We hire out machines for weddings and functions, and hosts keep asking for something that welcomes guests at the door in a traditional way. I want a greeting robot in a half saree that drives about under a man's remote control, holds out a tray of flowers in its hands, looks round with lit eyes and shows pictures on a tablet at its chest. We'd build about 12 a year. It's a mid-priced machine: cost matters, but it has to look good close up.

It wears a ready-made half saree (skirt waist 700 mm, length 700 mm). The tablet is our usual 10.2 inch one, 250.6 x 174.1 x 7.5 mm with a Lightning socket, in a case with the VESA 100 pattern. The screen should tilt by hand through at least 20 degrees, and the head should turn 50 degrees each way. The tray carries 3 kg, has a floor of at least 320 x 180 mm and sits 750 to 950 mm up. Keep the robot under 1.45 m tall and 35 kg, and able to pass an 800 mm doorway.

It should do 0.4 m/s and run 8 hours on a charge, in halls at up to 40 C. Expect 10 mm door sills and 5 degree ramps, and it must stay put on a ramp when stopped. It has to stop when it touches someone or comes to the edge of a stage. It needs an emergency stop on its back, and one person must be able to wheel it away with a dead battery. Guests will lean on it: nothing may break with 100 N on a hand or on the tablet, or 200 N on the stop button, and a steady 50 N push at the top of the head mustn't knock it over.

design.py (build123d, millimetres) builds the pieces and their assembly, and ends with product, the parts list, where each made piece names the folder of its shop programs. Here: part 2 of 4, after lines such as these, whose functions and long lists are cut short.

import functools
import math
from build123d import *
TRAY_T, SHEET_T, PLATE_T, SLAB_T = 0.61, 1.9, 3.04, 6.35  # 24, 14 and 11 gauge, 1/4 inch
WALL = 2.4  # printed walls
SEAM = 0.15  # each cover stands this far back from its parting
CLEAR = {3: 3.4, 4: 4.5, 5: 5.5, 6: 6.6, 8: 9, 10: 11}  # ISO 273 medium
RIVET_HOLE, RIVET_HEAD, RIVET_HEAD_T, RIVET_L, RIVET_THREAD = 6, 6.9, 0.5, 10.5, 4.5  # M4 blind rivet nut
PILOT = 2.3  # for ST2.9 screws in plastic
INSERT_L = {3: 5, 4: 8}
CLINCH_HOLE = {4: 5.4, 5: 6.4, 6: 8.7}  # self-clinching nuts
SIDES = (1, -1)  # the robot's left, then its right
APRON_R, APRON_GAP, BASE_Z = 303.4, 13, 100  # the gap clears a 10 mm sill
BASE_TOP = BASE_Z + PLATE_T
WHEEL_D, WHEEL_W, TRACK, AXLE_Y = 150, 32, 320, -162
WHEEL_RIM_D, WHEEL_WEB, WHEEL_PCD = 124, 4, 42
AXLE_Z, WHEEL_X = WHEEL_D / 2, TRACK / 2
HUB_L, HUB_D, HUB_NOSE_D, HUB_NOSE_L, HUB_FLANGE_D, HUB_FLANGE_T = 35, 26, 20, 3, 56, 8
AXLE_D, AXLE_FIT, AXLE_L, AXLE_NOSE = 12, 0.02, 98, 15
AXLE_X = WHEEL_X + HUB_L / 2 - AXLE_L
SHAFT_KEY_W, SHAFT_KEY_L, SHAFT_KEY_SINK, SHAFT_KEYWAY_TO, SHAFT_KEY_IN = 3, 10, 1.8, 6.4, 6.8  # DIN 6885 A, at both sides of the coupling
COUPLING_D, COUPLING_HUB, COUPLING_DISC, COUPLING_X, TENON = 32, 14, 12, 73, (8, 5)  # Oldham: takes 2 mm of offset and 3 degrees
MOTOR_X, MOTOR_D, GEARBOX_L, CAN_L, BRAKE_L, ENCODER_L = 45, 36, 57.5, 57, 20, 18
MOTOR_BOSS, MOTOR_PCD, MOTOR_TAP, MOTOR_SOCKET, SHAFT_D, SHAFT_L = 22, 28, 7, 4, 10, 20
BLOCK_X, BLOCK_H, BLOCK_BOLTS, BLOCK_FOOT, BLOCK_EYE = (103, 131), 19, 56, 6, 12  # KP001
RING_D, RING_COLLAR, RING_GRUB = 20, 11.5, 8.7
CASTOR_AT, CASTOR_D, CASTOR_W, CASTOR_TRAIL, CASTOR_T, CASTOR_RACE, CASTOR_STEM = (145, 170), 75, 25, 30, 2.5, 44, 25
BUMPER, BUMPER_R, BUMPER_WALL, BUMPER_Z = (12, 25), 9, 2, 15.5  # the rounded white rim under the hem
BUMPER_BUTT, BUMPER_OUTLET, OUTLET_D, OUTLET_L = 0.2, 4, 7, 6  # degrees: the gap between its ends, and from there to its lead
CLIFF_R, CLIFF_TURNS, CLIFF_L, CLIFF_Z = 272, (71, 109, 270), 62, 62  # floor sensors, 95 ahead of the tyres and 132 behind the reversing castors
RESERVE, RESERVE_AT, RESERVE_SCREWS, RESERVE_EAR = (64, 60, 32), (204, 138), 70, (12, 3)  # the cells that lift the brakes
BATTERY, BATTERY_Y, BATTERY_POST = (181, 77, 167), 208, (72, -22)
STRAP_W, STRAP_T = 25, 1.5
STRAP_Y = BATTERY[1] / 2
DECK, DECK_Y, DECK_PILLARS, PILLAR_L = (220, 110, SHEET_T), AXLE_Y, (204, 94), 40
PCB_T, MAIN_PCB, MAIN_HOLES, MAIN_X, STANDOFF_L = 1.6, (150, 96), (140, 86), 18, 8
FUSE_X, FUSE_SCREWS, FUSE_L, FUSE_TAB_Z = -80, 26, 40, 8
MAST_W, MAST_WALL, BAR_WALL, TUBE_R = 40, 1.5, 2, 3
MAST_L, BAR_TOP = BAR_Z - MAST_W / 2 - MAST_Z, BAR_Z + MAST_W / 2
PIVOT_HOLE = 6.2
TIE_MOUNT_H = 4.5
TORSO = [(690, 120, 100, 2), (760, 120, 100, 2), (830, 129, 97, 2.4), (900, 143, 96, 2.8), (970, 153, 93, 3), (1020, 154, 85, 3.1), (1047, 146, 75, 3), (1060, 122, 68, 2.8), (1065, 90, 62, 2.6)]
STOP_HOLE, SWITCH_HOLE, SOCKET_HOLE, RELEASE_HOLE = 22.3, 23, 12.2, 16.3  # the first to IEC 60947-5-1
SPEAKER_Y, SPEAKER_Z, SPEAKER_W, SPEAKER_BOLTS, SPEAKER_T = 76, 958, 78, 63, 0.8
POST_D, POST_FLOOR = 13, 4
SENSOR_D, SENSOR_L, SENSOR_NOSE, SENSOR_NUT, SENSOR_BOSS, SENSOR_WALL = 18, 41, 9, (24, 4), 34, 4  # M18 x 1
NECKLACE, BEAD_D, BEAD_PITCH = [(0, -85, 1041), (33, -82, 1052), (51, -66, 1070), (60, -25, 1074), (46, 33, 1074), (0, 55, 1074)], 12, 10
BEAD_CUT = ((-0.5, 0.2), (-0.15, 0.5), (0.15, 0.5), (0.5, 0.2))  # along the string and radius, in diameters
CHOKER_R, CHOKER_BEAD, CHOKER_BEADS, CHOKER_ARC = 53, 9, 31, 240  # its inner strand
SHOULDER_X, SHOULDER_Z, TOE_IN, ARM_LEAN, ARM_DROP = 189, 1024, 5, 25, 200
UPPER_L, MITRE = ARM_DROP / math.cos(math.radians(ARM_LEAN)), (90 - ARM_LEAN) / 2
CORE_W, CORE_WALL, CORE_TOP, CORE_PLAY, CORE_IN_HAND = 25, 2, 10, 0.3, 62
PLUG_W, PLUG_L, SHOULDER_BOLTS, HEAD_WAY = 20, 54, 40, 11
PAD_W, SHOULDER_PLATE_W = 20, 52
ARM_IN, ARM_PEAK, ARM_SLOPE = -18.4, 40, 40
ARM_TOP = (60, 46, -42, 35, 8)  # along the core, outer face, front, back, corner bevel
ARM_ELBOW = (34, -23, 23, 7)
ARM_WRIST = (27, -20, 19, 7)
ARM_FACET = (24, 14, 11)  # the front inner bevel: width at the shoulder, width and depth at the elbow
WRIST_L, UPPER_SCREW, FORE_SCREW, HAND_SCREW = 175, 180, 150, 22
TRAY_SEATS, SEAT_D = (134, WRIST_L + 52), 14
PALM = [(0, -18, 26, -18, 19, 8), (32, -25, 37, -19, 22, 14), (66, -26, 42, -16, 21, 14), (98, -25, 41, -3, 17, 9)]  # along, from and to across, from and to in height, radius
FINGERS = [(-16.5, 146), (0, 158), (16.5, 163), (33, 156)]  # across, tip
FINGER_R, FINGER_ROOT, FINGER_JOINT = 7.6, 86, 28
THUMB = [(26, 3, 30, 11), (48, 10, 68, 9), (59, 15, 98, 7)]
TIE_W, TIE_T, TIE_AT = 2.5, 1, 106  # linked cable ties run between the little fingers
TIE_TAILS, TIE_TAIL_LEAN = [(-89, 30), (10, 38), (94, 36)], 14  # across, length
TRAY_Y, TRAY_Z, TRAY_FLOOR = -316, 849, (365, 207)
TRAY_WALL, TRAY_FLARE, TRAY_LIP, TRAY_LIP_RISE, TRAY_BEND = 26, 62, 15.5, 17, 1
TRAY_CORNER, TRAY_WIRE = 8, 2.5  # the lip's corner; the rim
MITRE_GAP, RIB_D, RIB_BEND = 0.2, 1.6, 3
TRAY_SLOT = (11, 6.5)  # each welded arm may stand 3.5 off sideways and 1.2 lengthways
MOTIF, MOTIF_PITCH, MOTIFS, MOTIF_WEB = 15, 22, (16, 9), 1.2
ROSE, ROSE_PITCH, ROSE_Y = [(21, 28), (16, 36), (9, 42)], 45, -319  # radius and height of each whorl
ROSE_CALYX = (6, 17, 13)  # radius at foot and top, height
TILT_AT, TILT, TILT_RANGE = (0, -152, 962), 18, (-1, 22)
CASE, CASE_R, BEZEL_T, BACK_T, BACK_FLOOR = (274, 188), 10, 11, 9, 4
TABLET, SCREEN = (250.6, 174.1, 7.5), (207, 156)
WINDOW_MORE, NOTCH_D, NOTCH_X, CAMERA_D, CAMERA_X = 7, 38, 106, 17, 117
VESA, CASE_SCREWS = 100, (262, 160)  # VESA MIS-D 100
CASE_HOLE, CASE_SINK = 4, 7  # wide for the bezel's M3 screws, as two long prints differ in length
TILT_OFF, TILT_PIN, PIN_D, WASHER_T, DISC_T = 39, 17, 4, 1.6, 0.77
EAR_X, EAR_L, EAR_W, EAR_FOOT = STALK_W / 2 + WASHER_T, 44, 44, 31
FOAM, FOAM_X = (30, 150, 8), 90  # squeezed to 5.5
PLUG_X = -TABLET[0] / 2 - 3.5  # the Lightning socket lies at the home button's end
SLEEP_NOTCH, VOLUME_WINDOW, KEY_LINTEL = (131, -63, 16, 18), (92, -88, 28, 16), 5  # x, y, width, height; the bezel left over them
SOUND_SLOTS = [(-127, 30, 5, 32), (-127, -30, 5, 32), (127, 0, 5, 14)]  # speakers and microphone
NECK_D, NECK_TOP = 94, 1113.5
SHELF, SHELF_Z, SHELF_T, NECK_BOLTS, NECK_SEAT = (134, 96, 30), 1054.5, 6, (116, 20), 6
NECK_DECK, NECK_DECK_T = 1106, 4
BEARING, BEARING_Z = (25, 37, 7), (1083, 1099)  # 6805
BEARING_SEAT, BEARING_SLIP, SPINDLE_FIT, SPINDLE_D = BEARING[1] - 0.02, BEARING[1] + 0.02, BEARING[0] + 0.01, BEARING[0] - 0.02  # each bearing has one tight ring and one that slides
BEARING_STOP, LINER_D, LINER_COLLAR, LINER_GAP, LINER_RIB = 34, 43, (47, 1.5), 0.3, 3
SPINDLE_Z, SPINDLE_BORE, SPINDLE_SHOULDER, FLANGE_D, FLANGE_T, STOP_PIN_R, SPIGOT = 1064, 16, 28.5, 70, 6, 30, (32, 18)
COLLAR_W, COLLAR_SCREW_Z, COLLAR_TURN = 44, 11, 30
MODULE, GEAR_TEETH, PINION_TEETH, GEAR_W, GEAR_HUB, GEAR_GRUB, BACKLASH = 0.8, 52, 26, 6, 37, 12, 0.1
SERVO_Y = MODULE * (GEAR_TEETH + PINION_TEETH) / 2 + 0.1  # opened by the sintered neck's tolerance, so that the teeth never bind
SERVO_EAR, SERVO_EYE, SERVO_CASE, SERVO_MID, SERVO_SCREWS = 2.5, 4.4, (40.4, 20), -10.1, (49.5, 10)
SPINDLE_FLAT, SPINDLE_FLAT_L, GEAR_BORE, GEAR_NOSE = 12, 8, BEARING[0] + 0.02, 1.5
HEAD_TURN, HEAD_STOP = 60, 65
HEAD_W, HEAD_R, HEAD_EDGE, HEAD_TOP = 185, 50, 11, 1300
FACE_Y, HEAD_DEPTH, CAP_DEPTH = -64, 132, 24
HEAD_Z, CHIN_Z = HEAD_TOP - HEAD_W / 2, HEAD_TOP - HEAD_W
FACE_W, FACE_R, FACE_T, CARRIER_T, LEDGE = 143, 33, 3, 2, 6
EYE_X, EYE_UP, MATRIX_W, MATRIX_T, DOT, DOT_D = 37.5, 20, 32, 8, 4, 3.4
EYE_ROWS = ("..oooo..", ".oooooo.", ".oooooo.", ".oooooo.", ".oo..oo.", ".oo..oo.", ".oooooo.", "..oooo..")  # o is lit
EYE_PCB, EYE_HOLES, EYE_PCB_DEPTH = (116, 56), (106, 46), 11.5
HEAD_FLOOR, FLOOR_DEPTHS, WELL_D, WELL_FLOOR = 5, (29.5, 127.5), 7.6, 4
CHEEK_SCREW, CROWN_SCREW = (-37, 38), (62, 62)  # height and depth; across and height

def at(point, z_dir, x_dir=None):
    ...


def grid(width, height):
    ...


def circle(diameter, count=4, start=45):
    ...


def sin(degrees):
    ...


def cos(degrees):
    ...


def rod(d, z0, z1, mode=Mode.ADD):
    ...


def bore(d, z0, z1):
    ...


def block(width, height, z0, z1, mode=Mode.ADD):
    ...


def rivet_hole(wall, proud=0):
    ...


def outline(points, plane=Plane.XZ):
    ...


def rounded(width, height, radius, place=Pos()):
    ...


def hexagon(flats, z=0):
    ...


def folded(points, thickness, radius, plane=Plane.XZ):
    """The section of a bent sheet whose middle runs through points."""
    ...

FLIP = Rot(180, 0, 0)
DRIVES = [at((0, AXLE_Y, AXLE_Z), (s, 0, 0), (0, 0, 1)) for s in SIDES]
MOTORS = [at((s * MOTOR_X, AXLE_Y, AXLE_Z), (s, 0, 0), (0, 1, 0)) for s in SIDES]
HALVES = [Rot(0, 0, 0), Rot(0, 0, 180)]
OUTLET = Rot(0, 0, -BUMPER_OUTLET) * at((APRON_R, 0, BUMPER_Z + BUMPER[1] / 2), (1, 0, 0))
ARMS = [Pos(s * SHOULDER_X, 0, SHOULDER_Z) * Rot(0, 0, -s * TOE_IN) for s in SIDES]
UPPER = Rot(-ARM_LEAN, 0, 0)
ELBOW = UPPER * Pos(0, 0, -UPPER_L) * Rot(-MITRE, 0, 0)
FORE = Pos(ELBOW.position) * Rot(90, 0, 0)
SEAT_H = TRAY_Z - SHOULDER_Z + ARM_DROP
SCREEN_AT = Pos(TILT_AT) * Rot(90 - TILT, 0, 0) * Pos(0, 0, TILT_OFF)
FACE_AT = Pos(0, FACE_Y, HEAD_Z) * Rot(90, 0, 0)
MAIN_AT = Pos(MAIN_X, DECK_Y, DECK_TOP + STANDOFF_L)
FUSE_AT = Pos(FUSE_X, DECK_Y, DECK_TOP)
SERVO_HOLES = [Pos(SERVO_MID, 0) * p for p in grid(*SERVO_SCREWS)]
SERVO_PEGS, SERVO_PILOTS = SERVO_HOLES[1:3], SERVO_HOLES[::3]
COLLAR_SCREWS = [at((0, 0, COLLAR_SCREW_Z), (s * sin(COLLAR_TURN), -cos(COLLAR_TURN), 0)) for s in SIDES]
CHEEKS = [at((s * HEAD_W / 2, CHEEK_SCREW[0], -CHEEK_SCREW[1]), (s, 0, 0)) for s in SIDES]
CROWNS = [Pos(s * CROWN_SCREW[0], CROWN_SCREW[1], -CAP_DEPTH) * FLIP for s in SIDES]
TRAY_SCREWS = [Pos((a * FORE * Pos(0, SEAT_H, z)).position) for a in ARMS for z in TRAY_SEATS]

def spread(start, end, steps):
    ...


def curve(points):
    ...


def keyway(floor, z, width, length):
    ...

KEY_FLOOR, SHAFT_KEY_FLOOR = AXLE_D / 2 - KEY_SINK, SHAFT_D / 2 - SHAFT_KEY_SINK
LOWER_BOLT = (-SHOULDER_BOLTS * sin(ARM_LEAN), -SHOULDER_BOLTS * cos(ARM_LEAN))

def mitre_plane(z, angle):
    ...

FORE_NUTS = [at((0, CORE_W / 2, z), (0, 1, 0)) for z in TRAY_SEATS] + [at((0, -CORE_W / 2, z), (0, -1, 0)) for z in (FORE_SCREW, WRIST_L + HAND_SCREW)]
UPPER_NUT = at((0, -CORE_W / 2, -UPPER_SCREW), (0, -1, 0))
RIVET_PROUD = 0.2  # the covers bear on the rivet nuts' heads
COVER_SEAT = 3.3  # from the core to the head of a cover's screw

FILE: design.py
def make_forearm_core():
    with BuildPart() as core:
        block(CORE_W, CORE_W, -CORE_W, WRIST_L + CORE_IN_HAND)
        block(CORE_W - 2 * CORE_WALL, CORE_W - 2 * CORE_WALL, -CORE_W, WRIST_L + CORE_IN_HAND, Mode.SUBTRACT)
        split(bisect_by=mitre_plane(0, MITRE))
        with Locations(*FORE_NUTS):
            rivet_hole(CORE_WALL, RIVET_PROUD)
    return core.part


def make_shoulder_block():
    with BuildPart() as plug:
        block(PLUG_W, PLUG_W, -PLUG_L, CORE_W)
        split(bisect_by=mitre_plane(CORE_TOP, ARM_LEAN), keep=Keep.BOTTOM)
        for z, d in ((0, CLEAR[6]), (-SHOULDER_BOLTS, 6)):
            with Locations(at((0, 0, z), (1, 0, 0))):
                bore(d, -PLUG_W, PLUG_W)
    return plug.part


def arm_section(place, outer, front, back, bevel, wall=0):
    x0, x1, y0, y1, c = ARM_IN + wall, outer - wall, front + wall, back - wall, bevel - 0.6 * wall
    return outline([(x0 + c, y0), (x1 - c, y0), (x1, y0 + c), (x1, y1 - c), (x1 - c, y1), (x0 + c, y1), (x0, y1 - c), (x0, y0 + c)], Plane(place))


def upper_arm_body(wall):
    """The faceted upper arm, or the room in it, standing on the elbow's mitre."""
    shoulder = ELBOW.inverse()
    along, below = shoulder * UPPER, -UPPER_L - CORE_W
    slope = shoulder * Pos(ARM_IN, 0, ARM_PEAK) * Rot(0, ARM_SLOPE, 0)
    with BuildPart() as facet:
        corners = ((ARM_TOP[0], ARM_TOP[2], ARM_FACET[0], ARM_FACET[0]), (below, ARM_ELBOW[1], *ARM_FACET[1:]))
        loft([outline([(-5, -5), (wide + 5, -5), (-5, deep + 5)], Plane(along * Pos(ARM_IN + 0.7 * wall, front + 0.7 * wall, z))) for z, front, wide, deep in corners], ruled=True)
        split(bisect_by=Plane(slope).offset(wall - 30), keep=Keep.BOTTOM)
    with BuildPart() as body:
        loft([arm_section(along * Pos(0, 0, ARM_TOP[0]), *ARM_TOP[1:], wall), arm_section(along * Pos(0, 0, below), *ARM_ELBOW, wall)], ruled=True)
        split(bisect_by=Plane(slope).offset(-wall), keep=Keep.BOTTOM)
        split(bisect_by=Plane(shoulder).offset(ARM_PEAK - 2), keep=Keep.BOTTOM)
        add(facet.part, mode=Mode.SUBTRACT)
    return body.part


def cover_screw_hole():
    bore(CLEAR[4], 0, COVER_SEAT)
    bore(8.5, COVER_SEAT, CORE_W)


@functools.cache
def make_left_upper_arm():
    along, way = ELBOW.inverse() * UPPER, CORE_W + 2 * CORE_PLAY
    with BuildPart() as room:
        add(upper_arm_body(WALL))
        with Locations(along):  # ribs guide the core
            block(120, WALL, -UPPER_L - CORE_W, -2 * SHOULDER_BOLTS, Mode.SUBTRACT)
            block(WALL, 120, -UPPER_L - CORE_W, -2 * SHOULDER_BOLTS, Mode.SUBTRACT)
            with Locations(UPPER_NUT):
                bore(POST_D, 0, CORE_W)
            block(way, way, -UPPER_L - CORE_W, -SHOULDER_BOLTS)
    with BuildPart() as arm:
        add(upper_arm_body(0))
        add(room.part, mode=Mode.SUBTRACT)
        split(bisect_by=Plane.XY.offset(SEAM))
        with Locations(along * UPPER_NUT):
            cover_screw_hole()
        with Locations(along * at((0, 0, 0), (1, 0, 0))):  # the upper shoulder bolt goes in through the slope
            bore(HEAD_WAY, 0, 60)
        with BuildSketch(Plane(along * at((0, 0, -SHOULDER_BOLTS / 2), (-1, 0, 0), (0, 0, 1)))):
            SlotCenterToCenter(SHOULDER_BOLTS, PAD_W + 2 * CORE_PLAY)
        extrude(amount=CORE_W, mode=Mode.SUBTRACT)
    return arm.part


@functools.cache
def make_left_forearm():
    way, over = CORE_W + 2 * CORE_PLAY, lambda outer, top, bottom, bevel: (outer, -bottom, -top, bevel)
    sections = lambda wall: [arm_section(Pos(0, 0, -CORE_W), *over(*ARM_ELBOW), wall), arm_section(Pos(0, 0, WRIST_L - 2 * SEAM), *over(*ARM_WRIST), wall)]
    with BuildPart() as room:
        loft(sections(WALL), ruled=True)
        block(120, WALL, -CORE_W, WRIST_L, Mode.SUBTRACT)  # ribs guide the core
        block(WALL, 120, -CORE_W, WRIST_L, Mode.SUBTRACT)
        with Locations(FORE_NUTS[2]):
            bore(POST_D, 0, CORE_W)
    with BuildPart() as arm:
        loft(sections(0), ruled=True)
        add(room.part, mode=Mode.SUBTRACT)
        with Locations(FORE_NUTS[0]):
            rod(SEAT_D, 0, SEAT_H - CORE_W / 2)
            bore(CLEAR[4], 0, SEAT_H)
        with Locations(FORE_NUTS[2]):
            cover_screw_hole()
        block(way, way, -CORE_W, WRIST_L, Mode.SUBTRACT)
        split(bisect_by=mitre_plane(0, MITRE).offset(SEAM))
    return arm.part


def digit(joints):
    """A finger: tapered bones between round knuckles, each given as x, y, z and radius."""
    with BuildPart() as finger:
        for a, b in zip(joints, joints[1:]):
            bone = Vector(b[:3]) - Vector(a[:3])
            with Locations(at(a[:3], bone)):
                Cone(a[3] - 0.4, b[3] - 0.4, bone.length, align=(Align.CENTER, Align.CENTER, Align.MIN))
            with Locations(at(b[:3], bone)):
                Sphere(b[3])
    return finger.part


@functools.cache
def make_left_hand():
    way, tip_r = CORE_W + 2 * CORE_PLAY, FINGER_R - 0.6
    with BuildPart() as hand:
        loft([rounded(x1 - x0, y1 - y0, r, Pos((x0 + x1) / 2, (y0 + y1) / 2, z)) for z, x0, x1, y0, y1, r in PALM])
        for x, tip in FINGERS:
            add(digit([(x, 6, FINGER_ROOT, FINGER_R + 0.2), (x, 7, tip - FINGER_JOINT, FINGER_R), (x, SEAT_H - tip_r, tip, tip_r)]))
        add(digit(THUMB))
        with Locations((0, 0, -WRIST_L)):
            with Locations(FORE_NUTS[1]):
                rod(SEAT_D, 0, SEAT_H - CORE_W / 2)
                bore(CLEAR[4], 0, SEAT_H)
            with Locations(FORE_NUTS[3]):
                cover_screw_hole()
        block(way, way, 0, CORE_IN_HAND + 1, Mode.SUBTRACT)
    return hand.part


def mirrored(piece):
    with BuildPart() as other:
        add(mirror(piece, Plane.YZ, mode=Mode.PRIVATE))
    return other.part


def make_right_upper_arm():
    return mirrored(make_left_upper_arm())


def make_right_forearm():
    return mirrored(make_left_forearm())


def make_right_hand():
    return mirrored(make_left_hand())


def make_hand_tie():
    """Cable ties, linked head to tail and looped round each little finger."""
    loops = [a * FORE * Pos(s * FINGERS[0][0], 6.6, WRIST_L + TIE_AT) for a, s in zip(ARMS, SIDES)]
    (reach, y, z), finger = loops[0].position, 2 * FINGER_R - 0.5
    with BuildPart() as tie:
        with Locations((0, y, z)):
            Box(2 * reach, TIE_W, TIE_T)
            for x, length in TIE_TAILS:
                with Locations(Pos(x, 0) * Rot(0, TIE_TAIL_LEAN, 0)):
                    Box(TIE_W + 2, TIE_W + 2, TIE_W + 1)
                    block(TIE_T, TIE_W, -length, 0)
        with Locations(*loops):
            Cylinder(finger / 2 + TIE_T, TIE_W)
            bore(finger, -TIE_W, TIE_W)
    return tie.part


# ---------------------------------------------------------------- Tray

def tray_motif():
    """A pierced square: four small diamonds in a diamond frame, and its four corners."""
    half, leg = MOTIF / 2, MOTIF / 2 - MOTIF_WEB
    with BuildSketch(mode=Mode.PRIVATE) as motif:
        with PolarLocations(0, 4):
            Polygon((half, half), (half - leg, half), (half, half - leg), align=None)
        with PolarLocations(half / 2, 4):
            RegularPolygon(half / 2 - 0.7 * MOTIF_WEB, 4)
    return motif.sketch


def tray_folds():
    """From the floor's edge outward, for the wall and then the lip: where its bend starts, the bend's centre and angle, where it ends, and the flat length."""
    start, folds = Pos(0, 0, TRAY_T / 2), []
    for angle, length in ((TRAY_FLARE, TRAY_WALL), (TRAY_LIP_RISE - TRAY_FLARE, TRAY_LIP)):
        centre = Pos(0, 0, math.copysign(TRAY_BEND + TRAY_T / 2, angle))
        end = start * centre * Rot(0, -angle, 0) * centre.inverse()
        folds.append((start, (start * centre).position, angle, end, length))
        start = end * Pos(length, 0)
    return folds


LIP_EDGE = (tray_folds()[-1][3] * Pos(TRAY_LIP, 0)).position
TRAY_RIM = (*(size + 2 * LIP_EDGE.X + TRAY_WIRE / cos(TRAY_LIP_RISE) for size in TRAY_FLOOR), TRAY_CORNER + TRAY_WIRE / 2)  # length, width and corner radius of the wire's centre


def tray_wall(span, motifs):
    """One flared side with its lip, 2 x span long at the floor. Its mitred ends are cut square to the sheet, and meet the next side's at their upper edges."""
    half, motif, folds = span + LIP_EDGE.X, tray_motif(), tray_folds()
    side, lip = (fold[3] for fold in folds)
    reach = lambda place: span + (place * Pos(0, 0, TRAY_T / 2)).position.X - MITRE_GAP * sin(45)
    with BuildPart() as wall:
        for (start, centre, angle, _, _), y in zip(folds, (span - MITRE_GAP, half)):
            section = outline([(-y, -TRAY_T / 2), (y, -TRAY_T / 2), (y, TRAY_T / 2), (-y, TRAY_T / 2)], Plane(start * Plane.YZ.location))
            revolve(section, Axis(centre, (0, -angle, 0)), abs(angle))
        with Locations(side * Pos(TRAY_WALL / 2, 0)):
            Box(TRAY_WALL, 2 * half, TRAY_T)
        for s in SIDES:
            split(bisect_by=Plane(side * at((0, s * reach(side), 0), (cos(TRAY_FLARE), -s, 0))))
        with BuildSketch(Plane(lip)) as plan:
            Rectangle(TRAY_LIP, 2 * half, align=(Align.MIN, Align.CENTER))
            fillet(plan.vertices().group_by(Axis.X)[-1], TRAY_CORNER)
            for s in SIDES:
                split(bisect_by=Plane((0, s * reach(lip), 0), z_dir=(cos(TRAY_LIP_RISE), -s, 0)))
        extrude(amount=TRAY_T / 2, both=True)
        extrude([f for k in range(motifs) for f in (side * Pos(TRAY_WALL / 2, (k - (motifs - 1) / 2) * MOTIF_PITCH) * motif).faces()], TRAY_T, both=True, mode=Mode.SUBTRACT)
    return wall.part


def make_tray():
    x, y = (size / 2 for size in TRAY_FLOOR)
    end, front = Pos(x, 0) * tray_wall(y, MOTIFS[1]), Pos(y, 0) * tray_wall(x, MOTIFS[0])
    with BuildPart() as tray:
        block(*TRAY_FLOOR, 0, TRAY_T)
        add([Rot(0, 0, turn) * wall for turn, wall in ((0, end), (90, front), (180, end), (270, front))])
        with BuildSketch():
            with Locations(*[(p.position.X, p.position.Y - TRAY_Y) for p in TRAY_SCREWS]):
                SlotOverall(*TRAY_SLOT)
        extrude(amount=TRAY_T, mode=Mode.SUBTRACT)
    return tray.part


def tray_rib_line():
    """Foot, knee and top of a rib, from a corner of the floor along its diagonal. It lies in the mitre's groove, on both outer edges."""
    lines = []
    for fold, slope in zip(tray_folds(), (TRAY_FLARE, TRAY_LIP_RISE)):
        lean = math.asin(sin(slope) * sin(45))
        across, deep = MITRE_GAP / 2 + TRAY_T * math.sin(lean), TRAY_T * math.cos(lean) - MITRE_GAP / 2 * math.tan(lean)
        x, _, z = (fold[3] * Pos(0, 0, TRAY_T / 2 - (deep + math.sqrt(RIB_D ** 2 / 4 - across ** 2)) * math.cos(lean))).position
        lines.append(Axis((x / sin(45), 0, z), (cos(slope) / sin(45), 0, sin(slope))))
    wall, lip = lines
    return [wall.intersect(Plane.XY.offset(TRAY_T)), wall.intersect(lip), lip.intersect(Plane.YZ.offset((LIP_EDGE.X - TRAY_CORNER) / sin(45) + TRAY_CORNER + RIB_D / 3))]


def make_tray_rib():
    """Welded to both sides, it shuts a corner and rounds it."""
    with BuildPart() as rib:
        with BuildLine() as path:
            FilletPolyline(*tray_rib_line(), radius=RIB_BEND)
        with BuildSketch(Plane(path.line @ 0, z_dir=path.line % 0)):
            Circle(RIB_D / 2)
        sweep()
    return rib.part


def make_tray_rim():
    """A closed ring of wire, which covers the lip's edge all round."""
    with BuildPart() as rim:
        path = rounded(*TRAY_RIM).wire()
        with BuildSketch(Plane(path @ 0, z_dir=path % 0)):
            Circle(TRAY_WIRE / 2)
        sweep(path=path)
    return rim.part


# ---------------------------------------------------------------- Tablet case

CASE_T = BEZEL_T + BACK_T
GLASS_Z = TABLET[2] - BEZEL_T + 0.5
PLUG_Z = GLASS_Z - TABLET[2] / 2


def tablet_openings(openings, z0, z1):
    """Ways to the tablet's keys, speakers and microphone from behind the bezel's face"""
    extrude([rounded(width, height, 2, Pos(x, y, z0)).face() for x, y, width, height in openings], z1 - z0, mode=Mode.SUBTRACT)


def make_tablet_bezel():
    with BuildPart() as bezel:
        extrude(rounded(*CASE, CASE_R), -BEZEL_T)
        chamfer(bezel.edges().group_by(Axis.Z)[-1], 1.5)
        with BuildSketch():
            with Locations((-WINDOW_MORE / 2, 0)):
                RectangleRounded(SCREEN[0] + WINDOW_MORE, SCREEN[1], 2)
            with Locations((-NOTCH_X, 0)):  # home button
                Circle(NOTCH_D / 2)
            with Locations((CAMERA_X, 0)):
                Circle(CAMERA_D / 2)
        extrude(amount=-BEZEL_T, mode=Mode.SUBTRACT)
        extrude(rounded(TABLET[0] + 0.8, TABLET[1] + 0.8, 10, Pos(0, 0, GLASS_Z)), -BEZEL_T, mode=Mode.SUBTRACT)
        with Locations((PLUG_X, 0)):  # room for the charging plug
            block(9, 15, -BEZEL_T, GLASS_Z, Mode.SUBTRACT)
        tablet_openings([SLEEP_NOTCH, VOLUME_WINDOW, *SOUND_SLOTS], -BEZEL_T, -KEY_LINTEL)
        with Locations(*grid(*CASE_SCREWS)):
            bore(4, -BEZEL_T, INSERT_L[3] + 2 - BEZEL_T)
    return bezel.part


def make_tablet_case():
    with BuildPart() as case:
        extrude(rounded(*CASE, CASE_R), BACK_T)
        chamfer(case.edges().group_by(Axis.Z)[0], 1.5)
        extrude(rounded(TABLET[0] + 0.8, TABLET[1] + 0.8, 10, Pos(0, 0, BACK_FLOOR)), BACK_T, mode=Mode.SUBTRACT)
        with Locations(*grid(VESA, VESA)):
            bore(CLEAR[4], 0, BACK_FLOOR)
        with Locations(*grid(*CASE_SCREWS)):
            bore(CASE_HOLE, 0, BACK_T)
            bore(CASE_SINK, 0, 2)
        with Locations((PLUG_X, 0)):
            block(9, 15, 0, BACK_T, Mode.SUBTRACT)
        with Locations((-CASE[0] / 2, 0)):  # the lead slips in from the side
            block(10, 5, 0, BACK_T, Mode.SUBTRACT)
        tablet_openings([SLEEP_NOTCH, *SOUND_SLOTS], 0, BACK_T)
        tablet_openings([VOLUME_WINDOW], BACK_FLOOR, BACK_T)
    return case.part


@functools.cache
def make_left_tablet_bracket():
    """Carries the case on the stalk's pivot; a pin in the arc ends the tilt"""
    edge, half, leg = VESA / 2 + 9, PLATE_T / 2, EAR_X + PLATE_T / 2
    with BuildPart() as bracket:
        extrude(folded([(edge, -half), (leg, -half), (leg, -EAR_L)], PLATE_T, PLATE_T), EAR_W / 2, both=True)
        extrude(rounded(EAR_FOOT, 2 * edge, 6, Pos(edge - EAR_FOOT / 2, 0)), -PLATE_T)
        with Locations(*grid(VESA, VESA)[:2]):
            bore(CLINCH_HOLE[4], -PLATE_T, 0)
        with BuildSketch(Plane((EAR_X, 0, CASE_T - TILT_OFF), (0, 0, -1), (1, 0, 0))):
            Circle(PIVOT_HOLE / 2)
            SlotArc(Edge.make_circle(TILT_PIN, start_angle=TILT + TILT_RANGE[0] + 0.5, end_angle=TILT + TILT_RANGE[1] - 0.5), PIN_D + 0.3)
        extrude(amount=PLATE_T, mode=Mode.SUBTRACT)
    return bracket.part


def make_right_tablet_bracket():
    return mirrored(make_left_tablet_bracket())


def make_foam_pad():
    with BuildPart() as pad:
        extrude(rounded(*FOAM[:2], 3), FOAM[2])
    return pad.part


# ---------------------------------------------------------------- Neck and head

def make_neck():
    shelf_top = SHELF_Z + SHELF_T
    with BuildPart() as neck:
        rod(NECK_D, shelf_top, NECK_TOP)
        bore(NECK_D - 2 * WALL, shelf_top, NECK_DECK - NECK_DECK_T)
        bore(NECK_D - 2 * WALL, NECK_DECK, NECK_TOP)
        rod(LINER_D + 7, BEARING_Z[0], NECK_DECK)  # boss for the bearing liner
        bore(LINER_D + 2 * LINER_GAP, BEARING_Z[0], NECK_DECK)
        with PolarLocations((LINER_D + LINER_RIB) / 2, 6):  # ribs centre the liner in its glue
            rod(LINER_RIB, BEARING_Z[0], NECK_DECK - 1)
        extrude(rounded(*SHELF, Pos(0, 0, SHELF_Z)), SHELF_T)  # servo shelf and feet
        with GridLocations(NECK_BOLTS[0], 0, 2, 1):
            block(SHELF[0] - NECK_BOLTS[0], MAST_W - 2 * TUBE_R, BAR_TOP, SHELF_Z)
        with Locations(*grid(*NECK_BOLTS)):
            bore(CLEAR[4], BAR_TOP, shelf_top)
            bore(8, BAR_TOP + NECK_SEAT, shelf_top)
        bore(MODULE * (GEAR_TEETH + 5), SHELF_Z, shelf_top)
        with Locations((0, SERVO_Y)):
            bore(MODULE * (PINION_TEETH + 3), SHELF_Z, shelf_top)
            with Locations((SERVO_MID, 0)):
                block(SERVO_CASE[0] + 0.6, SERVO_CASE[1] + 0.6, SHELF_Z, shelf_top + 2, Mode.SUBTRACT)
            with Locations(*SERVO_PILOTS):
                bore(PILOT, SHELF_Z, shelf_top + 2)
            with Locations(*SERVO_PEGS), Locations((0, 0, SHELF_Z - SERVO_EAR / 2)):  # tapered pegs locate the servo by two of its eyes
                Cone(SERVO_EYE / 2 - 0.3, SERVO_EYE / 2, SERVO_EAR)
        with BuildSketch(Plane.XY.offset(NECK_DECK)):  # the stop pin's arc
            SlotArc(Edge.make_circle(STOP_PIN_R, start_angle=270 - HEAD_STOP, end_angle=270 + HEAD_STOP), PIN_D + 1)
        extrude(amount=-NECK_DECK_T, mode=Mode.SUBTRACT)
        with Locations(at((0, 0, SPINDLE_Z + GEAR_GRUB), (0, 1, 0))):  # key way to the gear's set screw
            bore(5, 0, NECK_D)
    return neck.part


SPINDLE_L, SPINDLE_SEAT = CHIN_Z - SPINDLE_Z, NECK_DECK - SPINDLE_Z
GEAR_L, LINER_L = BEARING_Z[0] - SPINDLE_Z, NECK_DECK - BEARING_Z[0]


def make_bearing_liner():
    """Gives the sintered neck two bored bearing seats"""
    top = LINER_L + LINER_COLLAR[1]
    with BuildPart() as liner:
        rod(LINER_D, 0, LINER_L)
        rod(LINER_COLLAR[0], LINER_L, top)
        bore(BEARING_STOP, 0, top)
        bore(BEARING_SEAT, 0, BEARING[2])
        bore(BEARING_SLIP, LINER_L - BEARING[2], top)
        ends = liner.edges().filter_by(GeomType.CIRCLE).group_by(Axis.Z)
        chamfer(ends[0] + ends[-1], 0.5)
    return liner.part


def make_neck_spindle():
    with BuildPart() as spindle:
        rod(SPINDLE_D, 0, SPINDLE_SEAT)
        rod(SPINDLE_FIT, SPINDLE_SEAT - BEARING[2], SPINDLE_SEAT)
        rod(SPINDLE_SHOULDER, SPINDLE_SEAT, SPINDLE_L)
        rod(FLANGE_D, SPINDLE_L - FLANGE_T, SPINDLE_L)
        rod(SPIGOT[0], SPINDLE_L, SPINDLE_L + SPIGOT[1])
        bore(SPINDLE_BORE, 0, SPINDLE_L + SPIGOT[1])
        ends = spindle.edges().filter_by(GeomType.CIRCLE).group_by(Axis.Z)
        chamfer(ends[0] + ends[-1], 0.5)
        with Locations((0, -STOP_PIN_R)):
            bore(PIN_D, SPINDLE_L - FLANGE_T, SPINDLE_L)
        with Locations((0, 0, SPINDLE_L)), Locations(*COLLAR_SCREWS):
            bore(4, 0, SPIGOT[0])
        with Locations((0, SPINDLE_FLAT + 1)):
            block(BEARING[0], 2, GEAR_GRUB - SPINDLE_FLAT_L / 2, GEAR_GRUB + SPINDLE_FLAT_L / 2, Mode.SUBTRACT)
    return spindle.part


def gear_face(teeth):
    """Involute teeth of 20 degrees, the first on +x."""
    pitch = MODULE * teeth / 2
    base, root, tip = pitch * cos(20), pitch - 1.25 * MODULE, pitch + MODULE
    roll = lambda r: math.tan(math.acos(min(base / r, 1))) - math.acos(min(base / r, 1))
    half = lambda r: math.degrees((math.pi * MODULE / 2 - BACKLASH) / (2 * pitch) + roll(pitch) - roll(r))
    spot = lambda r, a: Vector(r * cos(a), r * sin(a))
    edges = []
    for a in spread(0, 360, teeth)[:-1]:
        up, down = ([spot(r, a + s * half(r)) for r in spread(root, tip, 4)] for s in (-1, 1))
        edges += [curve(up), curve([up[-1], down[-1]]), curve(down[::-1]), curve([down[0], spot(root, a + 360 / teeth - half(root))])]
    return Face(Wire(edges))


def make_neck_gear():
    with BuildPart() as gear:
        extrude(gear_face(GEAR_TEETH), GEAR_W)
        rod(GEAR_HUB, GEAR_W, GEAR_L - GEAR_NOSE)
        rod(SPINDLE_SHOULDER, GEAR_W, GEAR_L)  # bears on the inner ring only
        bore(GEAR_BORE, 0, GEAR_L)
        chamfer(gear.edges().filter_by(GeomType.CIRCLE).group_by(Axis.Z)[-1].sort_by(SortBy.RADIUS)[0], 0.5)
        with Locations(at((0, 0, GEAR_GRUB), (0, 1, 0))):
            bore(4, 0, GEAR_HUB)
    return gear.part


def head_body(wall):
    with BuildPart() as body:
        extrude(rounded(HEAD_W - 2 * wall, HEAD_W - 2 * wall, HEAD_R - wall, Pos(0, 0, -wall)), 2 * wall - HEAD_DEPTH)
        ends = body.edges().group_by(Axis.Z)
        fillet(ends[0] + ends[-1], HEAD_EDGE - wall)
    return body.part


def face_outline(grow, z=0):
    return rounded(FACE_W + 2 * grow, FACE_W + 2 * grow, FACE_R + grow, Pos(0, 0, z))


def head_outline(inset, z):
    return rounded(HEAD_W - 2 * inset, HEAD_W - 2 * inset, HEAD_R - inset, Pos(0, 0, z))


LIP_IN = WALL + 0.25


def make_head_front():
    recess = FACE_T + CARRIER_T
    with BuildPart() as lip:  # centres the cap in the housing
        extrude(head_outline(WALL / 2, -CAP_DEPTH), 5)
        extrude(head_outline(LIP_IN, -CAP_DEPTH), -5)
        extrude(head_outline(2 * WALL, -CAP_DEPTH), 5, both=True, mode=Mode.SUBTRACT)
    with BuildPart() as cap:
        add(head_body(0))
        add(head_body(WALL), mode=Mode.SUBTRACT)
        split(bisect_by=Plane.XY.offset(-CAP_DEPTH))
        add(lip.part)
        extrude(face_outline(WALL), -recess - WALL)
        with Locations(*CROWNS):
            rod(10, 0, WALL / 2 - CAP_DEPTH)
            bore(4, 0, -INSERT_L[3] - 2)
        with Locations((0, CHEEK_SCREW[0])), GridLocations(HEAD_W - 2 * LIP_IN - 7, 0, 2, 1):
            block(7, 10, -CHEEK_SCREW[1] - 6, -HEAD_EDGE)
            block(9, 10, -CAP_DEPTH, -HEAD_EDGE)
        with Locations(*CHEEKS):
            bore(4, -12, 0)
        extrude(face_outline(0.2), -recess, mode=Mode.SUBTRACT)
        extrude(face_outline(-LEDGE), -CAP_DEPTH, mode=Mode.SUBTRACT)
    return cap.part


CHIN = at((0, -HEAD_W / 2, FACE_Y), (0, 1, 0), (1, 0, 0))


def make_head_housing():
    half, nose = COLLAR_W / 2, COLLAR_W / 2 / cos(COLLAR_TURN)
    cheek = nose * sin(COLLAR_TURN)
    collar = [(0, -nose), (half, -cheek), (half, cheek), (0, cheek + nose), (-half, cheek), (-half, -cheek)]  # pointed behind, so that it prints unsupported
    with BuildPart() as housing:
        add(head_body(0))
        add(head_body(WALL), mode=Mode.SUBTRACT)
        split(bisect_by=Plane.XY.offset(-CAP_DEPTH), keep=Keep.BOTTOM)
        with Locations(CHIN):  # seat on the spindle's flange
            with Locations((0, sum(FLOOR_DEPTHS) / 2 + FACE_Y)):
                block(HEAD_W - 2 * HEAD_R, FLOOR_DEPTHS[1] - FLOOR_DEPTHS[0], WALL, HEAD_FLOOR)
        extrude(CHIN * outline(collar, Plane.XY.offset(WALL)), SPIGOT[1] - WALL)
        with Locations(CHIN):  # the collar's screws are driven through the open front
            bore(SPIGOT[0] + 0.2, 0, SPIGOT[1])
            with Locations(*COLLAR_SCREWS):
                bore(CLEAR[4], 0, COLLAR_W / 2)
        with Locations(*CROWNS):  # screw wells in the back
            rod(WELL_D + 4, 0, HEAD_DEPTH - CAP_DEPTH - WALL / 2)
            bore(WELL_D, WELL_FLOOR, HEAD_DEPTH)
            with Locations((0, 0, WELL_FLOOR)):
                CounterSinkHole(CLEAR[3] / 2, WELL_D / 2, WELL_FLOOR, 90)
        with Locations(*CHEEKS):
            bore(CLEAR[3], -WALL, 0)
    return housing.part


def make_face_window():
    with BuildPart() as window:
        extrude(face_outline(0), FACE_T)
    return window.part


def make_eye_carrier():
    """The black mask behind the window, which carries the eye board"""
    with BuildPart() as carrier:
        extrude(face_outline(0, -FACE_T), -CARRIER_T)
        with Locations((0, EYE_UP)):
            with GridLocations(2 * EYE_X, 0, 2, 1):
                block(MATRIX_W + 0.6, MATRIX_W + 0.6, -EYE_PCB_DEPTH, 0, Mode.SUBTRACT)
            with Locations(*grid(*EYE_HOLES)):
                rod(7, -EYE_PCB_DEPTH, -FACE_T)
                bore(PILOT, -EYE_PCB_DEPTH, -FACE_T - 1.2)
    return carrier.part


# ---------------------------------------------------------------- Bought: running gear

MOTOR_AXIS = at((0, 0, -MOTOR_D / 2), (1, 0, 0), (0, 0, 1))  # square to the output shaft
ENCODER_AT = CAN_L + BRAKE_L

ENCODER_SOCKET = at((MOTOR_D / 2 + MOTOR_SOCKET, 0, ENCODER_AT + ENCODER_L / 2), (1, 0, 0), (0, 0, 1))


def make_gearbox():
    with BuildPart() as box:
        extrude(rounded(MOTOR_D, MOTOR_D, 3), -MOTOR_D)  # bevel stage
        with Locations(MOTOR_AXIS):
            rod(MOTOR_D - 0.2, MOTOR_D / 2 - 3, GEARBOX_L)
        rod(MOTOR_BOSS, 0, 2.5)
        bore(SHAFT_D + 0.2, -MOTOR_TAP, 2.5)
        with Locations(*circle(MOTOR_PCD)):
            bore(3, -MOTOR_TAP, 0)
    return box.part


def make_wheel_motor():
    with BuildPart() as motor:
        rod(MOTOR_D - 0.2, 0, CAN_L)
        rod(MOTOR_D + 1, CAN_L, ENCODER_AT)  # spring-applied brake
        rod(MOTOR_D - 2, ENCODER_AT, ENCODER_AT + ENCODER_L)  # encoder
        fillet(motor.edges().group_by(Axis.Z)[-1], 0.8)
        with Locations(ENCODER_SOCKET):  # Micro-Fit 2x4 for all three
            block(16, 10, -MOTOR_D / 2, 0)
            block(13.3, 7.3, -6, 0, Mode.SUBTRACT)
    return motor.part


def make_gearbox_shaft():
    with BuildPart() as shaft:
        rod(SHAFT_D - AXLE_FIT, -MOTOR_TAP, SHAFT_L)
        chamfer(shaft.edges().group_by(Axis.Z)[-1], 0.4)
        keyway(SHAFT_KEY_FLOOR, SHAFT_L - SHAFT_KEY_IN, SHAFT_KEY_W, SHAFT_KEY_L)
    return shaft.part


COUPLING_FACES = [Pos(0, 0, -COUPLING_DISC / 2) * FLIP, Pos(0, 0, COUPLING_DISC / 2)]
COUPLING_GRUB, TENON_TURN = at((0, 0, COUPLING_HUB / 2), (-1, 0, 0)), Rot(0, 0, 45)


def make_coupling_hub():
    with BuildPart() as hub:
        with Locations(TENON_TURN):
            block(COUPLING_D - 2, TENON[0], -TENON[1], 0)
        rod(COUPLING_D, 0, COUPLING_HUB)
        bore(SHAFT_D, 0, COUPLING_HUB)
        with Locations((SHAFT_KEYWAY_TO / 2, 0)):
            block(SHAFT_KEYWAY_TO, SHAFT_KEY_W + 0.02, 0, COUPLING_HUB, Mode.SUBTRACT)
        with Locations(COUPLING_GRUB):
            bore(5, 0, COUPLING_D)
    return hub.part


def make_coupling_disc():
    """The two hubs' tenons slide in its slots, which cross at a right angle."""
    with BuildPart() as disc:
        rod(COUPLING_D, -COUPLING_DISC / 2, COUPLING_DISC / 2)
        with Locations(*COUPLING_FACES), Locations(TENON_TURN):
            block(2 * COUPLING_D, TENON[0], -TENON[1], 0, Mode.SUBTRACT)
    return disc.part


def make_pillow_block():
    with BuildPart() as housing:
        rod(2 * BLOCK_H - 1, -BLOCK_EYE / 2, BLOCK_EYE / 2)
        with Locations(at((BLOCK_H, 0, 0), (-1, 0, 0), (0, 1, 0))):
            block(71, 16, 0, BLOCK_FOOT)
            with GridLocations(BLOCK_BOLTS, 0, 2, 1):
                bore(7, 0, BLOCK_FOOT)
        bore(RING_D + 0.1, -BLOCK_EYE, BLOCK_EYE)
    return housing.part


def make_bearing_insert():
    with BuildPart() as ring:
        rod(RING_D, -BLOCK_EYE / 2, RING_COLLAR)
        bore(AXLE_D, -BLOCK_EYE, RING_COLLAR)
        with Locations(at((0, 0, RING_GRUB), (-1, 0, 0))):
            bore(4, 0, RING_D)
    return ring.part


def make_wheel_centre():
    with BuildPart() as centre:
        rod(WHEEL_RIM_D, -WHEEL_W / 2, WHEEL_W / 2)
        for s in SIDES:
            bore(WHEEL_RIM_D - 6, s * WHEEL_WEB / 2, s * WHEEL_W)
        for d, places in ((HUB_D + 0.1, [Pos()]), (CLEAR[5], circle(WHEEL_PCD)), (22, circle(88, 8, 0))):
            with Locations(*places):
                bore(d, -WHEEL_WEB, WHEEL_WEB)
    return centre.part


def make_tyre():
    with BuildPart() as tyre:
        rod(WHEEL_D, -WHEEL_W / 2, WHEEL_W / 2)
        fillet(tyre.edges().filter_by(GeomType.CIRCLE), 6)
        bore(WHEEL_RIM_D, -WHEEL_W, WHEEL_W)
    return tyre.part


CASTOR_AXLE = at((CASTOR_TRAIL, 0, CASTOR_D / 2 - BASE_Z), (0, 1, 0))
FORK_HALF = CASTOR_W / 2 + 2


def make_castor_head():
    with BuildPart() as head:
        rod(10, 0, CASTOR_STEM)
        chamfer(head.edges().sort_by(Axis.Z)[-1], 1)
        rod(CASTOR_RACE, -5, 0)  # upper race
        rod(12, -9.9, 0)  # king pin, riveted under the fork
        rod(17, -9.9, -7.9)
    return head.part


def make_castor_fork():
    (x, _, z), top, leg = CASTOR_AXLE.position, -5.2, FORK_HALF + CASTOR_T / 2
    with BuildPart() as fork:
        extrude(folded([(-leg, z - 10), (-leg, top - CASTOR_T / 2), (leg, top - CASTOR_T / 2), (leg, z - 10)], CASTOR_T, CASTOR_T, Plane.YZ), CASTOR_D, both=True)
        extrude(outline([(-15, top), (-15, -12), (x - 6, z - 10), (x + 10, z - 10), (x + 10, z + 4), (15, top)]), CASTOR_D, both=True, mode=Mode.INTERSECT)
        rod(CASTOR_RACE, top - CASTOR_T, top)  # lower race
        bore(12.2, top - CASTOR_T, top)
        with Locations(CASTOR_AXLE):
            rod(8, -leg, leg)
        extrude([CASTOR_AXLE * turn * hexagon(13, leg) for turn in (Pos(), FLIP)], 4.5)
    return fork.part


def make_castor_wheel():
    with BuildPart() as wheel:
        rod(CASTOR_D, -CASTOR_W / 2, CASTOR_W / 2)
        fillet(wheel.edges().filter_by(GeomType.CIRCLE), 5)
        for s in SIDES:
            bore(CASTOR_D - 20, s * CASTOR_W / 4, s * CASTOR_W)
        rod(18, 0.2 - FORK_HALF, FORK_HALF - 0.2)
        bore(8.2, -FORK_HALF, FORK_HALF)
    return wheel.part


def make_key(width, length):
    with BuildPart() as key:
        with BuildSketch():
            SlotOverall(length, width)
        extrude(amount=width)
    return key.part



def make_battery():
    with BuildPart() as battery:
        extrude(rounded(*BATTERY[:2], 4), BATTERY[2])
        with Locations(*[(s * BATTERY_POST[0], BATTERY_POST[1], BATTERY[2]) for s in SIDES]):
            rod(13, 0, 3)
            bore(5, -7, 3)
    return battery.part


def make_reserve_battery():
    with BuildPart() as box:
        extrude(rounded(*RESERVE[:2], 3), RESERVE[2])
        with BuildSketch():
            SlotCenterToCenter(RESERVE_SCREWS, RESERVE_EAR[0], rotation=90)
            with GridLocations(0, RESERVE_SCREWS, 1, 2):
                Circle(CLEAR[3] / 2, mode=Mode.SUBTRACT)
        extrude(amount=RESERVE_EAR[1])
    return box.part


def make_battery_strap():
    low, high = -PLATE_T - SHEET_T, BATTERY[2]
    with BuildPart() as strap:
        extrude(rounded(2 * (STRAP_Y + STRAP_T), high - low + 2 * STRAP_T, STRAP_T, Plane.YZ.location * Pos(0, (low + high) / 2)), STRAP_W / 2, both=True)
        block(STRAP_W, 2 * STRAP_Y, low, high, Mode.SUBTRACT)
        block(STRAP_W + 6, 32, high + STRAP_T, high + 10)  # cam buckle
    return strap.part


def make_bumper():
    """A hollow rubber strip, whose two conductors meet when it is pressed in by 2."""
    with BuildPart() as bumper:
        with BuildSketch(Plane.XZ) as profile:
            with Locations((APRON_R, BUMPER_Z)):
                Rectangle(*BUMPER, align=Align.MIN)
            fillet(profile.vertices().group_by(Axis.X)[-1], BUMPER_R)
            offset(amount=-BUMPER_WALL, mode=Mode.SUBTRACT)
        revolve(revolution_arc=360 - BUMPER_BUTT)
        with Locations(OUTLET):
            rod(OUTLET_D, -OUTLET_L, BUMPER_WALL / 2)
    return bumper.part


def make_floor_sensor():
    with BuildPart() as sensor:
        rod(SENSOR_D, 0, CLIFF_L)
        chamfer(sensor.edges().filter_by(GeomType.CIRCLE), 0.5)
        bore(SENSOR_D - 4, 0, 0.5)  # lens
    return sensor.part


def make_fuse_holder():
    with BuildPart() as holder:
        block(FUSE_SCREWS + 8, 12, 0, 3)
        block(14, FUSE_L, 0, 16)
        block(6, 19, 16, 26)  # the blade fuse
        block(6.3, FUSE_L + 18, FUSE_TAB_Z - 0.4, FUSE_TAB_Z + 0.4)
        with GridLocations(FUSE_SCREWS, 0, 2, 1):
            bore(CLEAR[3], 0, 3)
    return holder.part


def make_grommet(hole, panel):
    with BuildPart() as grommet:
        rod(hole + 6, -2.5, panel + 2.5)
        bore(0.76 * hole, -3, panel + 3)
        fillet(grommet.edges().filter_by(GeomType.CIRCLE), 1)
        revolve(outline([(hole / 2, 0), (hole, 0), (hole, panel), (hole / 2, panel)]), mode=Mode.SUBTRACT)
    return grommet.part


def make_tie_mount():
    with BuildPart() as mount:
        extrude(rounded(19, 19, 1.5), 1.5)
        block(9, 7, 0, TIE_MOUNT_H)
        block(5, 7, 1.5, TIE_MOUNT_H - 1.2, Mode.SUBTRACT)
    return mount.part


def make_stop_body():
    with BuildPart() as body:
        rod(29.5, 0, 11)
        fillet(body.edges().group_by(Axis.Z)[-1], 1.2)
        rod(22, -13, 0)
        bore(18.3, 5, 11)
        bore(16, -13, -2)
        bore(17.6, -6, -2)  # ledge for the contact block's hooks
    return body.part


def make_stop_head():
    with BuildPart() as head:
        rod(40, 20, 39)
        fillet(head.edges().group_by(Axis.Z)[-1], 9.5)
        rod(18, 10, 20)
    return head.part


def make_stop_contacts():
    with BuildPart() as contacts:
        extrude(rounded(29.5, 29.5, 2, Pos(0, 0, -13)), -6)
        extrude([outline([(s * 6.3, -13), (s * 7.5, -13), (s * 7.5, -6), (s * 8.4, -6), (s * 7.5, -3), (s * 6.3, -3)]) for s in SIDES], 2, both=True)  # snap hooks
        block(38, 9.7, -47, -19)
        with GridLocations(38, 0, 2, 1):
            block(12, 4.5, -41.2, -36.8, Mode.SUBTRACT)
    return contacts.part


def make_switch_body():
    with BuildPart() as body:
        rod(26, 0, 2.2)
        rod(SWITCH_HOLE - 0.3, -17, 0)
        extrude([outline([(s * 10, -WALL), (s * 11.5, -WALL), (s * 12.1, -3), (s * 11, -16), (s * 10, -16)]) for s in SIDES], 2.5, both=True)  # snap wings
        Sphere(9.8, mode=Mode.SUBTRACT)
        with GridLocations(0, 7, 1, 2):
            block(6.3, 0.8, -25, -17)
    return body.part


def make_switch_rocker():
    with BuildPart() as rocker:
        Sphere(9.6)
        extrude(outline([(-10, -5), (10, -3), (10, 5.6), (0, 2), (-10, 2)], Plane.YZ), 10, both=True, mode=Mode.INTERSECT)
    return rocker.part


def make_release_body():
    with BuildPart() as body:
        rod(18, 0, 2)
        chamfer(body.edges().sort_by(Axis.Z)[-1], 0.8)
        rod(16, -15, 0)
        rod(14, -26, 0)
        bore(12.2, -3.1, 2)
        with GridLocations(4, 0, 3, 1):
            block(0.5, 2.8, -33, -26)
        with Locations(at((0, 0, -31), (1, 0, 0))):
            bore(1.2, -5, 5)
    return body.part


def make_release_button():
    with BuildPart() as button:
        rod(12, -0.5, 5)
        fillet(button.edges().sort_by(Axis.Z)[-1], 0.25)
    return button.part


def make_release_nut():
    """As it stands behind a panel of 2."""
    with BuildPart() as nut:
        extrude(hexagon(18, -5), 3)
        bore(16.08, -5, -2)
    return nut.part


def make_charge_socket():
    with BuildPart() as socket:
        rod(13.8, 0, 2)
        rod(12, -14, 0)
        bore(6.3, -8, 2)
        rod(2.45, -8, 1)
        with GridLocations(0, 7, 1, 2):
            block(2.2, 0.4, -18.5, -14)
    return socket.part


def make_obstacle_sensor():
    end = SENSOR_NOSE - SENSOR_L
    with BuildPart() as sensor:
        rod(SENSOR_D, end, SENSOR_NOSE)
        chamfer(sensor.edges().filter_by(GeomType.CIRCLE), 0.5)
        bore(SENSOR_D - 4, SENSOR_NOSE - 0.5, SENSOR_NOSE)  # transducer
        bore(12.2, end, end + 9)  # M12 socket
        with PolarLocations(2.5, 4):
            rod(1, end, end + 9)
    return sensor.part


def make_speaker():
    with BuildPart() as speaker:
        extrude(rounded(SPEAKER_W, SPEAKER_W, 12), SPEAKER_T)
        revolve(outline([(0, -34), (25, -34), (25, -20), (28, -20), (36, 0), (38, 0), (38, 2), (0, 2)]))
        revolve(outline([(0, -12), (6, -13), (10, -16), (29, 0.5), (32, 2), (35, 0.5), (35, 3), (0, 3)]), mode=Mode.SUBTRACT)  # cone and dust cap
        with Locations(*grid(SPEAKER_BOLTS, SPEAKER_BOLTS)):
            bore(4, 0, SPEAKER_T)
        with Locations((-3, -28), (3, -28)):
            block(2.4, 10, -21.5, -21)
    return speaker.part


def make_servo():
    with BuildPart() as case:
        with Locations((SERVO_MID, 0)):
            block(*SERVO_CASE, -26.7, 10)
            block(54.5, SERVO_CASE[1], 0, SERVO_EAR)
        with Locations(*SERVO_HOLES):
            bore(SERVO_EYE, 0, SERVO_EAR)
        rod(13, 10, 11.6)
        bore(6.1, 9.6, 11.6)
    return case.part


SPLINE_TOP, SPLINE_TAP = 15.4, 4.8


def make_servo_output():
    with BuildPart() as output:
        rod(5.9, 9.6, SPLINE_TOP)
        with PolarLocations(5.9 / 2, 25):
            block(0.59, 0.31, 12, SPLINE_TOP, Mode.SUBTRACT)
        bore(3, SPLINE_TOP - SPLINE_TAP, SPLINE_TOP)
    return output.part


def make_servo_pinion():
    with BuildPart() as pinion:
        extrude(gear_face(PINION_TEETH), GEAR_W)
        bore(5.9, 0, 3.4)  # 25-tooth servo spline
        bore(3.2, 0, GEAR_W)
    return pinion.part


def eye_dots(mark):
    return [((i - 3.5) * DOT, (3.5 - j) * DOT) for j, row in enumerate(EYE_ROWS) for i, dot in enumerate(row) if dot == mark]


def make_eye_dots():
    """The lit dots of a matrix, on the resin that joins them under its face."""
    with BuildPart() as dots:
        block(6 * DOT - 1, 8 * DOT - 2, MATRIX_T - 2, MATRIX_T - 1)
        with Locations(*eye_dots("o")):
            rod(DOT_D, MATRIX_T - 1, MATRIX_T)
    return dots.part


def make_eye_matrix():
    lit = make_eye_dots()
    with BuildPart() as matrix:
        block(MATRIX_W, MATRIX_W, 0, MATRIX_T - 0.4)
        add(lit, mode=Mode.SUBTRACT)
        with Locations(*eye_dots(".")):
            bore(DOT_D, MATRIX_T - 0.6, MATRIX_T)
    return matrix.part


def make_tablet():
    with BuildPart() as tablet:
        extrude(rounded(*TABLET[:2], 12), -TABLET[2])
        block(*SCREEN, -1, 0, Mode.SUBTRACT)
        with Locations(at((-TABLET[0] / 2, 0, -TABLET[2] / 2), (-1, 0, 0), (0, 1, 0))):  # Lightning socket
            block(6.7, 1.5, -6.7, 0, Mode.SUBTRACT)
    return tablet.part


def make_tablet_screen():
    with BuildPart() as screen:
        block(*SCREEN, -1, 0)
    return screen.part


def make_tablet_plug():
    with BuildPart() as plug:
        block(7, 12, -14, 3)
        with Locations(at((-3.5, 0, 0), (1, 0, 0), (0, 1, 0))):
            block(6.72, 1.52, -6.7, 0)
    return plug.part


# ---------------------------------------------------------------- Bought: ornaments

def cut_bead(d):
    """A bead with eight facets round it, on the string's axis."""
    with BuildPart() as bead:
        loft([outline([(r * d * cos(a), r * d * sin(a)) for a in range(0, 360, 45)], Plane.XY.offset(z * d)) for z, r in BEAD_CUT], ruled=True)
    return bead.part


def make_necklace():
    path = Edge.make_spline([Vector(p) for p in NECKLACE] + [Vector(-x, y, z) for x, y, z in NECKLACE[-2:0:-1]], periodic=True)
    beads = [Vector(x, y, min(z, TORSO[-1][0] + BEAD_D / 2)) for x, y, z in (path @ f for f in spread(0, 1, round(path.length / BEAD_PITCH)))]
    large, small = cut_bead(BEAD_D), cut_bead(CHOKER_BEAD)
    with BuildPart() as necklace:
        for a, b in zip(beads, beads[1:]):
            add(at(a, b - a, (b - a).cross(Vector(0, 0, 1))) * large)
        for turn in spread(-CHOKER_ARC / 2, CHOKER_ARC / 2, CHOKER_BEADS - 1):
            add(Rot(0, 0, turn) * at((0, -CHOKER_R, TORSO[-1][0] + CHOKER_BEAD / 2), (1, 0, 0)) * small)
    return necklace.part


def make_rose():
    calyx = ROSE_CALYX[2]
    with BuildPart() as rose:
        with Locations((0, 0, calyx / 2)):
            Cone(*ROSE_CALYX)
        for n, (r, top) in enumerate(ROSE):
            with Locations((0, 0, (calyx + top) / 2)), PolarLocations(0.35 * r, 5, 36 * n):  # five petals a whorl
                Cone(0.45 * r, 0.65 * r, top - calyx)
    return rose.part


# ---------------------------------------------------------------- Bought: fasteners

KEY_SIZE = {3: 2.5, 4: 3, 5: 4, 6: 5, 8: 6}
CAP_HEAD = {3: 5.5, 4: 7, 5: 8.5, 6: 10, 8: 13}  # ISO 4762
BUTTON_HEAD = {3: 5.7, 4: 7.6, 5: 9.5}  # ISO 7380
BOLT_HEAD = {6: 4}  # ISO 4017
LARGE_WASHER = {4: (12, 1), 5: (15, 1)}  # ISO 10673, type L
CLINCH_BODY = {4: (7.9, 2), 5: (8.7, 2), 6: (11, 4)}
LOCK_NUT = {3: (5.5, 2.4, 4), 6: (10, 5.2, 7), 10: (16, 8.4, 11.4)}  # ISO 7040: flats, thread, height


def make_cap_screw(d, length):
    with BuildPart() as screw:
        rod(CAP_HEAD[d], 0, d)
        rod(d, -length, 0)
        extrude(hexagon(KEY_SIZE[d], d), -0.55 * d, mode=Mode.SUBTRACT)
    return screw.part


def make_hexagon_bolt(d, length):
    with BuildPart() as bolt:
        extrude(hexagon(LOCK_NUT[d][0]), BOLT_HEAD[d])
        rod(d, -length, 0)
    return bolt.part


def make_button_screw(d, length):
    r, high = BUTTON_HEAD[d] / 2, 0.55 * d
    with BuildPart() as screw:
        revolve(outline([(0, -length), (d / 2, -length), (d / 2, 0), (r, 0), (0.9 * r, 0.4 * high), (0.5 * r, high), (0, high)]))
        extrude(hexagon(0.6 * d, high), -0.35 * d, mode=Mode.SUBTRACT)
    return screw.part


def make_washer_screw(d, length):
    """A button head screw with its captive washer, which bears on z = 0."""
    across, thickness = LARGE_WASHER[d]
    plain = make_button_screw(d, length)
    with BuildPart() as screw:
        add(Pos(0, 0, thickness) * plain)
        rod(across, 0, thickness)
    return screw.part


def make_countersunk_screw(d, length):
    with BuildPart() as screw:
        revolve(outline([(0, -length), (d / 2, -length), (d / 2, -0.62 * d), (1.12 * d, 0), (0, 0)]))
        extrude(hexagon(0.65 * d), -0.4 * d, mode=Mode.SUBTRACT)
    return screw.part


def make_tapping_screw(length, collar=0):
    with BuildPart() as screw:
        revolve(outline([(0, -length), (0.3, -length), (1.45, 2.3 - length), (1.45, 0), (2.75, 0), (2.75, 1.4), (1.8, 2.4), (0, 2.4)]))
        if collar:
            rod(collar, 0, 0.6)
        for size in ((3, 0.7), (0.7, 3)):
            block(*size, 1.1, 2.4, Mode.SUBTRACT)
    return screw.part


def make_set_screw(d, length):
    with BuildPart() as screw:
        rod(d, -length, 0)
        chamfer(screw.edges().sort_by(Axis.Z)[0], 0.12 * d)
        extrude(hexagon(d / 2), -2, mode=Mode.SUBTRACT)
    return screw.part


def make_thumb_screw(d, length):
    with BuildPart() as screw:
        rod(4 * d, 0, 3.5)
        chamfer(screw.edges().sort_by(Axis.Z)[-1], 0.5)
        rod(d, -length, 0)
    return screw.part


def make_hexagon(flats, d, height):
    with BuildPart() as nut:
        extrude(hexagon(flats), height)
        bore(d, 0, height)
    return nut.part


def make_lock_nut(d):
    flats, thread, height = LOCK_NUT[d]
    with BuildPart() as nut:
        extrude(hexagon(flats), thread)
        rod(0.92 * flats, thread, height)
        bore(d, 0, height)
    return nut.part


def make_pillar():
    with BuildPart() as pillar:
        rod(8.26, 0, PILLAR_L)
        chamfer(pillar.edges().filter_by(GeomType.CIRCLE), 0.56)
        extrude(Rot(0, 0, 30) * hexagon(7), PILLAR_L, mode=Mode.INTERSECT)
        bore(4, 0, 10)
        bore(4, PILLAR_L - 10, PILLAR_L)
    return pillar.part


def make_ring(outside, inside, height):
    with BuildPart() as ring:
        rod(outside, 0, height)
        bore(inside, 0, height)
    return ring.part


def make_clinch_nut(d):
    across, height = CLINCH_BODY[d]
    with BuildPart() as nut:
        rod(across, 0, height)
        rod(CLINCH_HOLE[d], -0.9, 0)
        bore(d, -0.9, height)
    return nut.part


def make_rivet_nut():
    """Swollen to its hole; the collar that it folds behind the wall is left out"""
    with BuildPart() as nut:
        rod(RIVET_HEAD, -RIVET_HEAD_T, 0)
        rod(RIVET_HOLE, -RIVET_L, 0)
        bore(4, -RIVET_L, 0)
        bore(4.7, RIVET_THREAD - RIVET_L, 0)
    return nut.part


def make_pin(length):
    with BuildPart() as pin:
        rod(PIN_D, 0, length)
        chamfer(pin.edges().filter_by(GeomType.CIRCLE), 0.3)
    return pin.part


def copies(piece, places, shift=Pos()):
    return [place * shift * piece for place in places]


def up(z):
    return Pos(0, 0, z)


def within(frames, places):
    return [frame * place for frame in frames for place in places]


if __name__ == "__main__":
    on_base, under_base, case_back = up(BASE_TOP), up(BASE_Z) * FLIP, SCREEN_AT * up(-CASE_T)
    wheels, cans, couplings = within(DRIVES, [up(WHEEL_X)]), within(MOTORS, [MOTOR_AXIS * up(GEARBOX_L)]), within(DRIVES, [up(COUPLING_X)])
    sides, hubs = within([Pos(0, AXLE_Y)], HALVES), within(couplings, COUPLING_FACES)
    shaft_keys = [at((SHAFT_KEY_FLOOR, 0, z), (1, 0, 0), (0, 0, 1)) for z in (MOTOR_X + SHAFT_L - SHAFT_KEY_IN, AXLE_X + SHAFT_KEY_IN)]
    outward = [a * at((0, 0, 0), (s, 0, 0)) for a, s in zip(ARMS, SIDES)]
    inward = [a * at((0, *LOWER_BOLT), (-s, 0, 0)) for a, s in zip(ARMS, SIDES)]
    plug_face = PLUG_W + CORE_WALL - CORE_W / 2
    pivot = at(TILT_AT, (1, 0, 0))
    eyes = [FACE_AT * Pos(s * EYE_X, EYE_UP, -EYE_PCB_DEPTH) for s in SIDES]
    board_posts, fuse_bolts = within([MAIN_AT], grid(*MAIN_HOLES)), [FUSE_AT * Pos(s * FUSE_SCREWS / 2, 0) for s in SIDES]
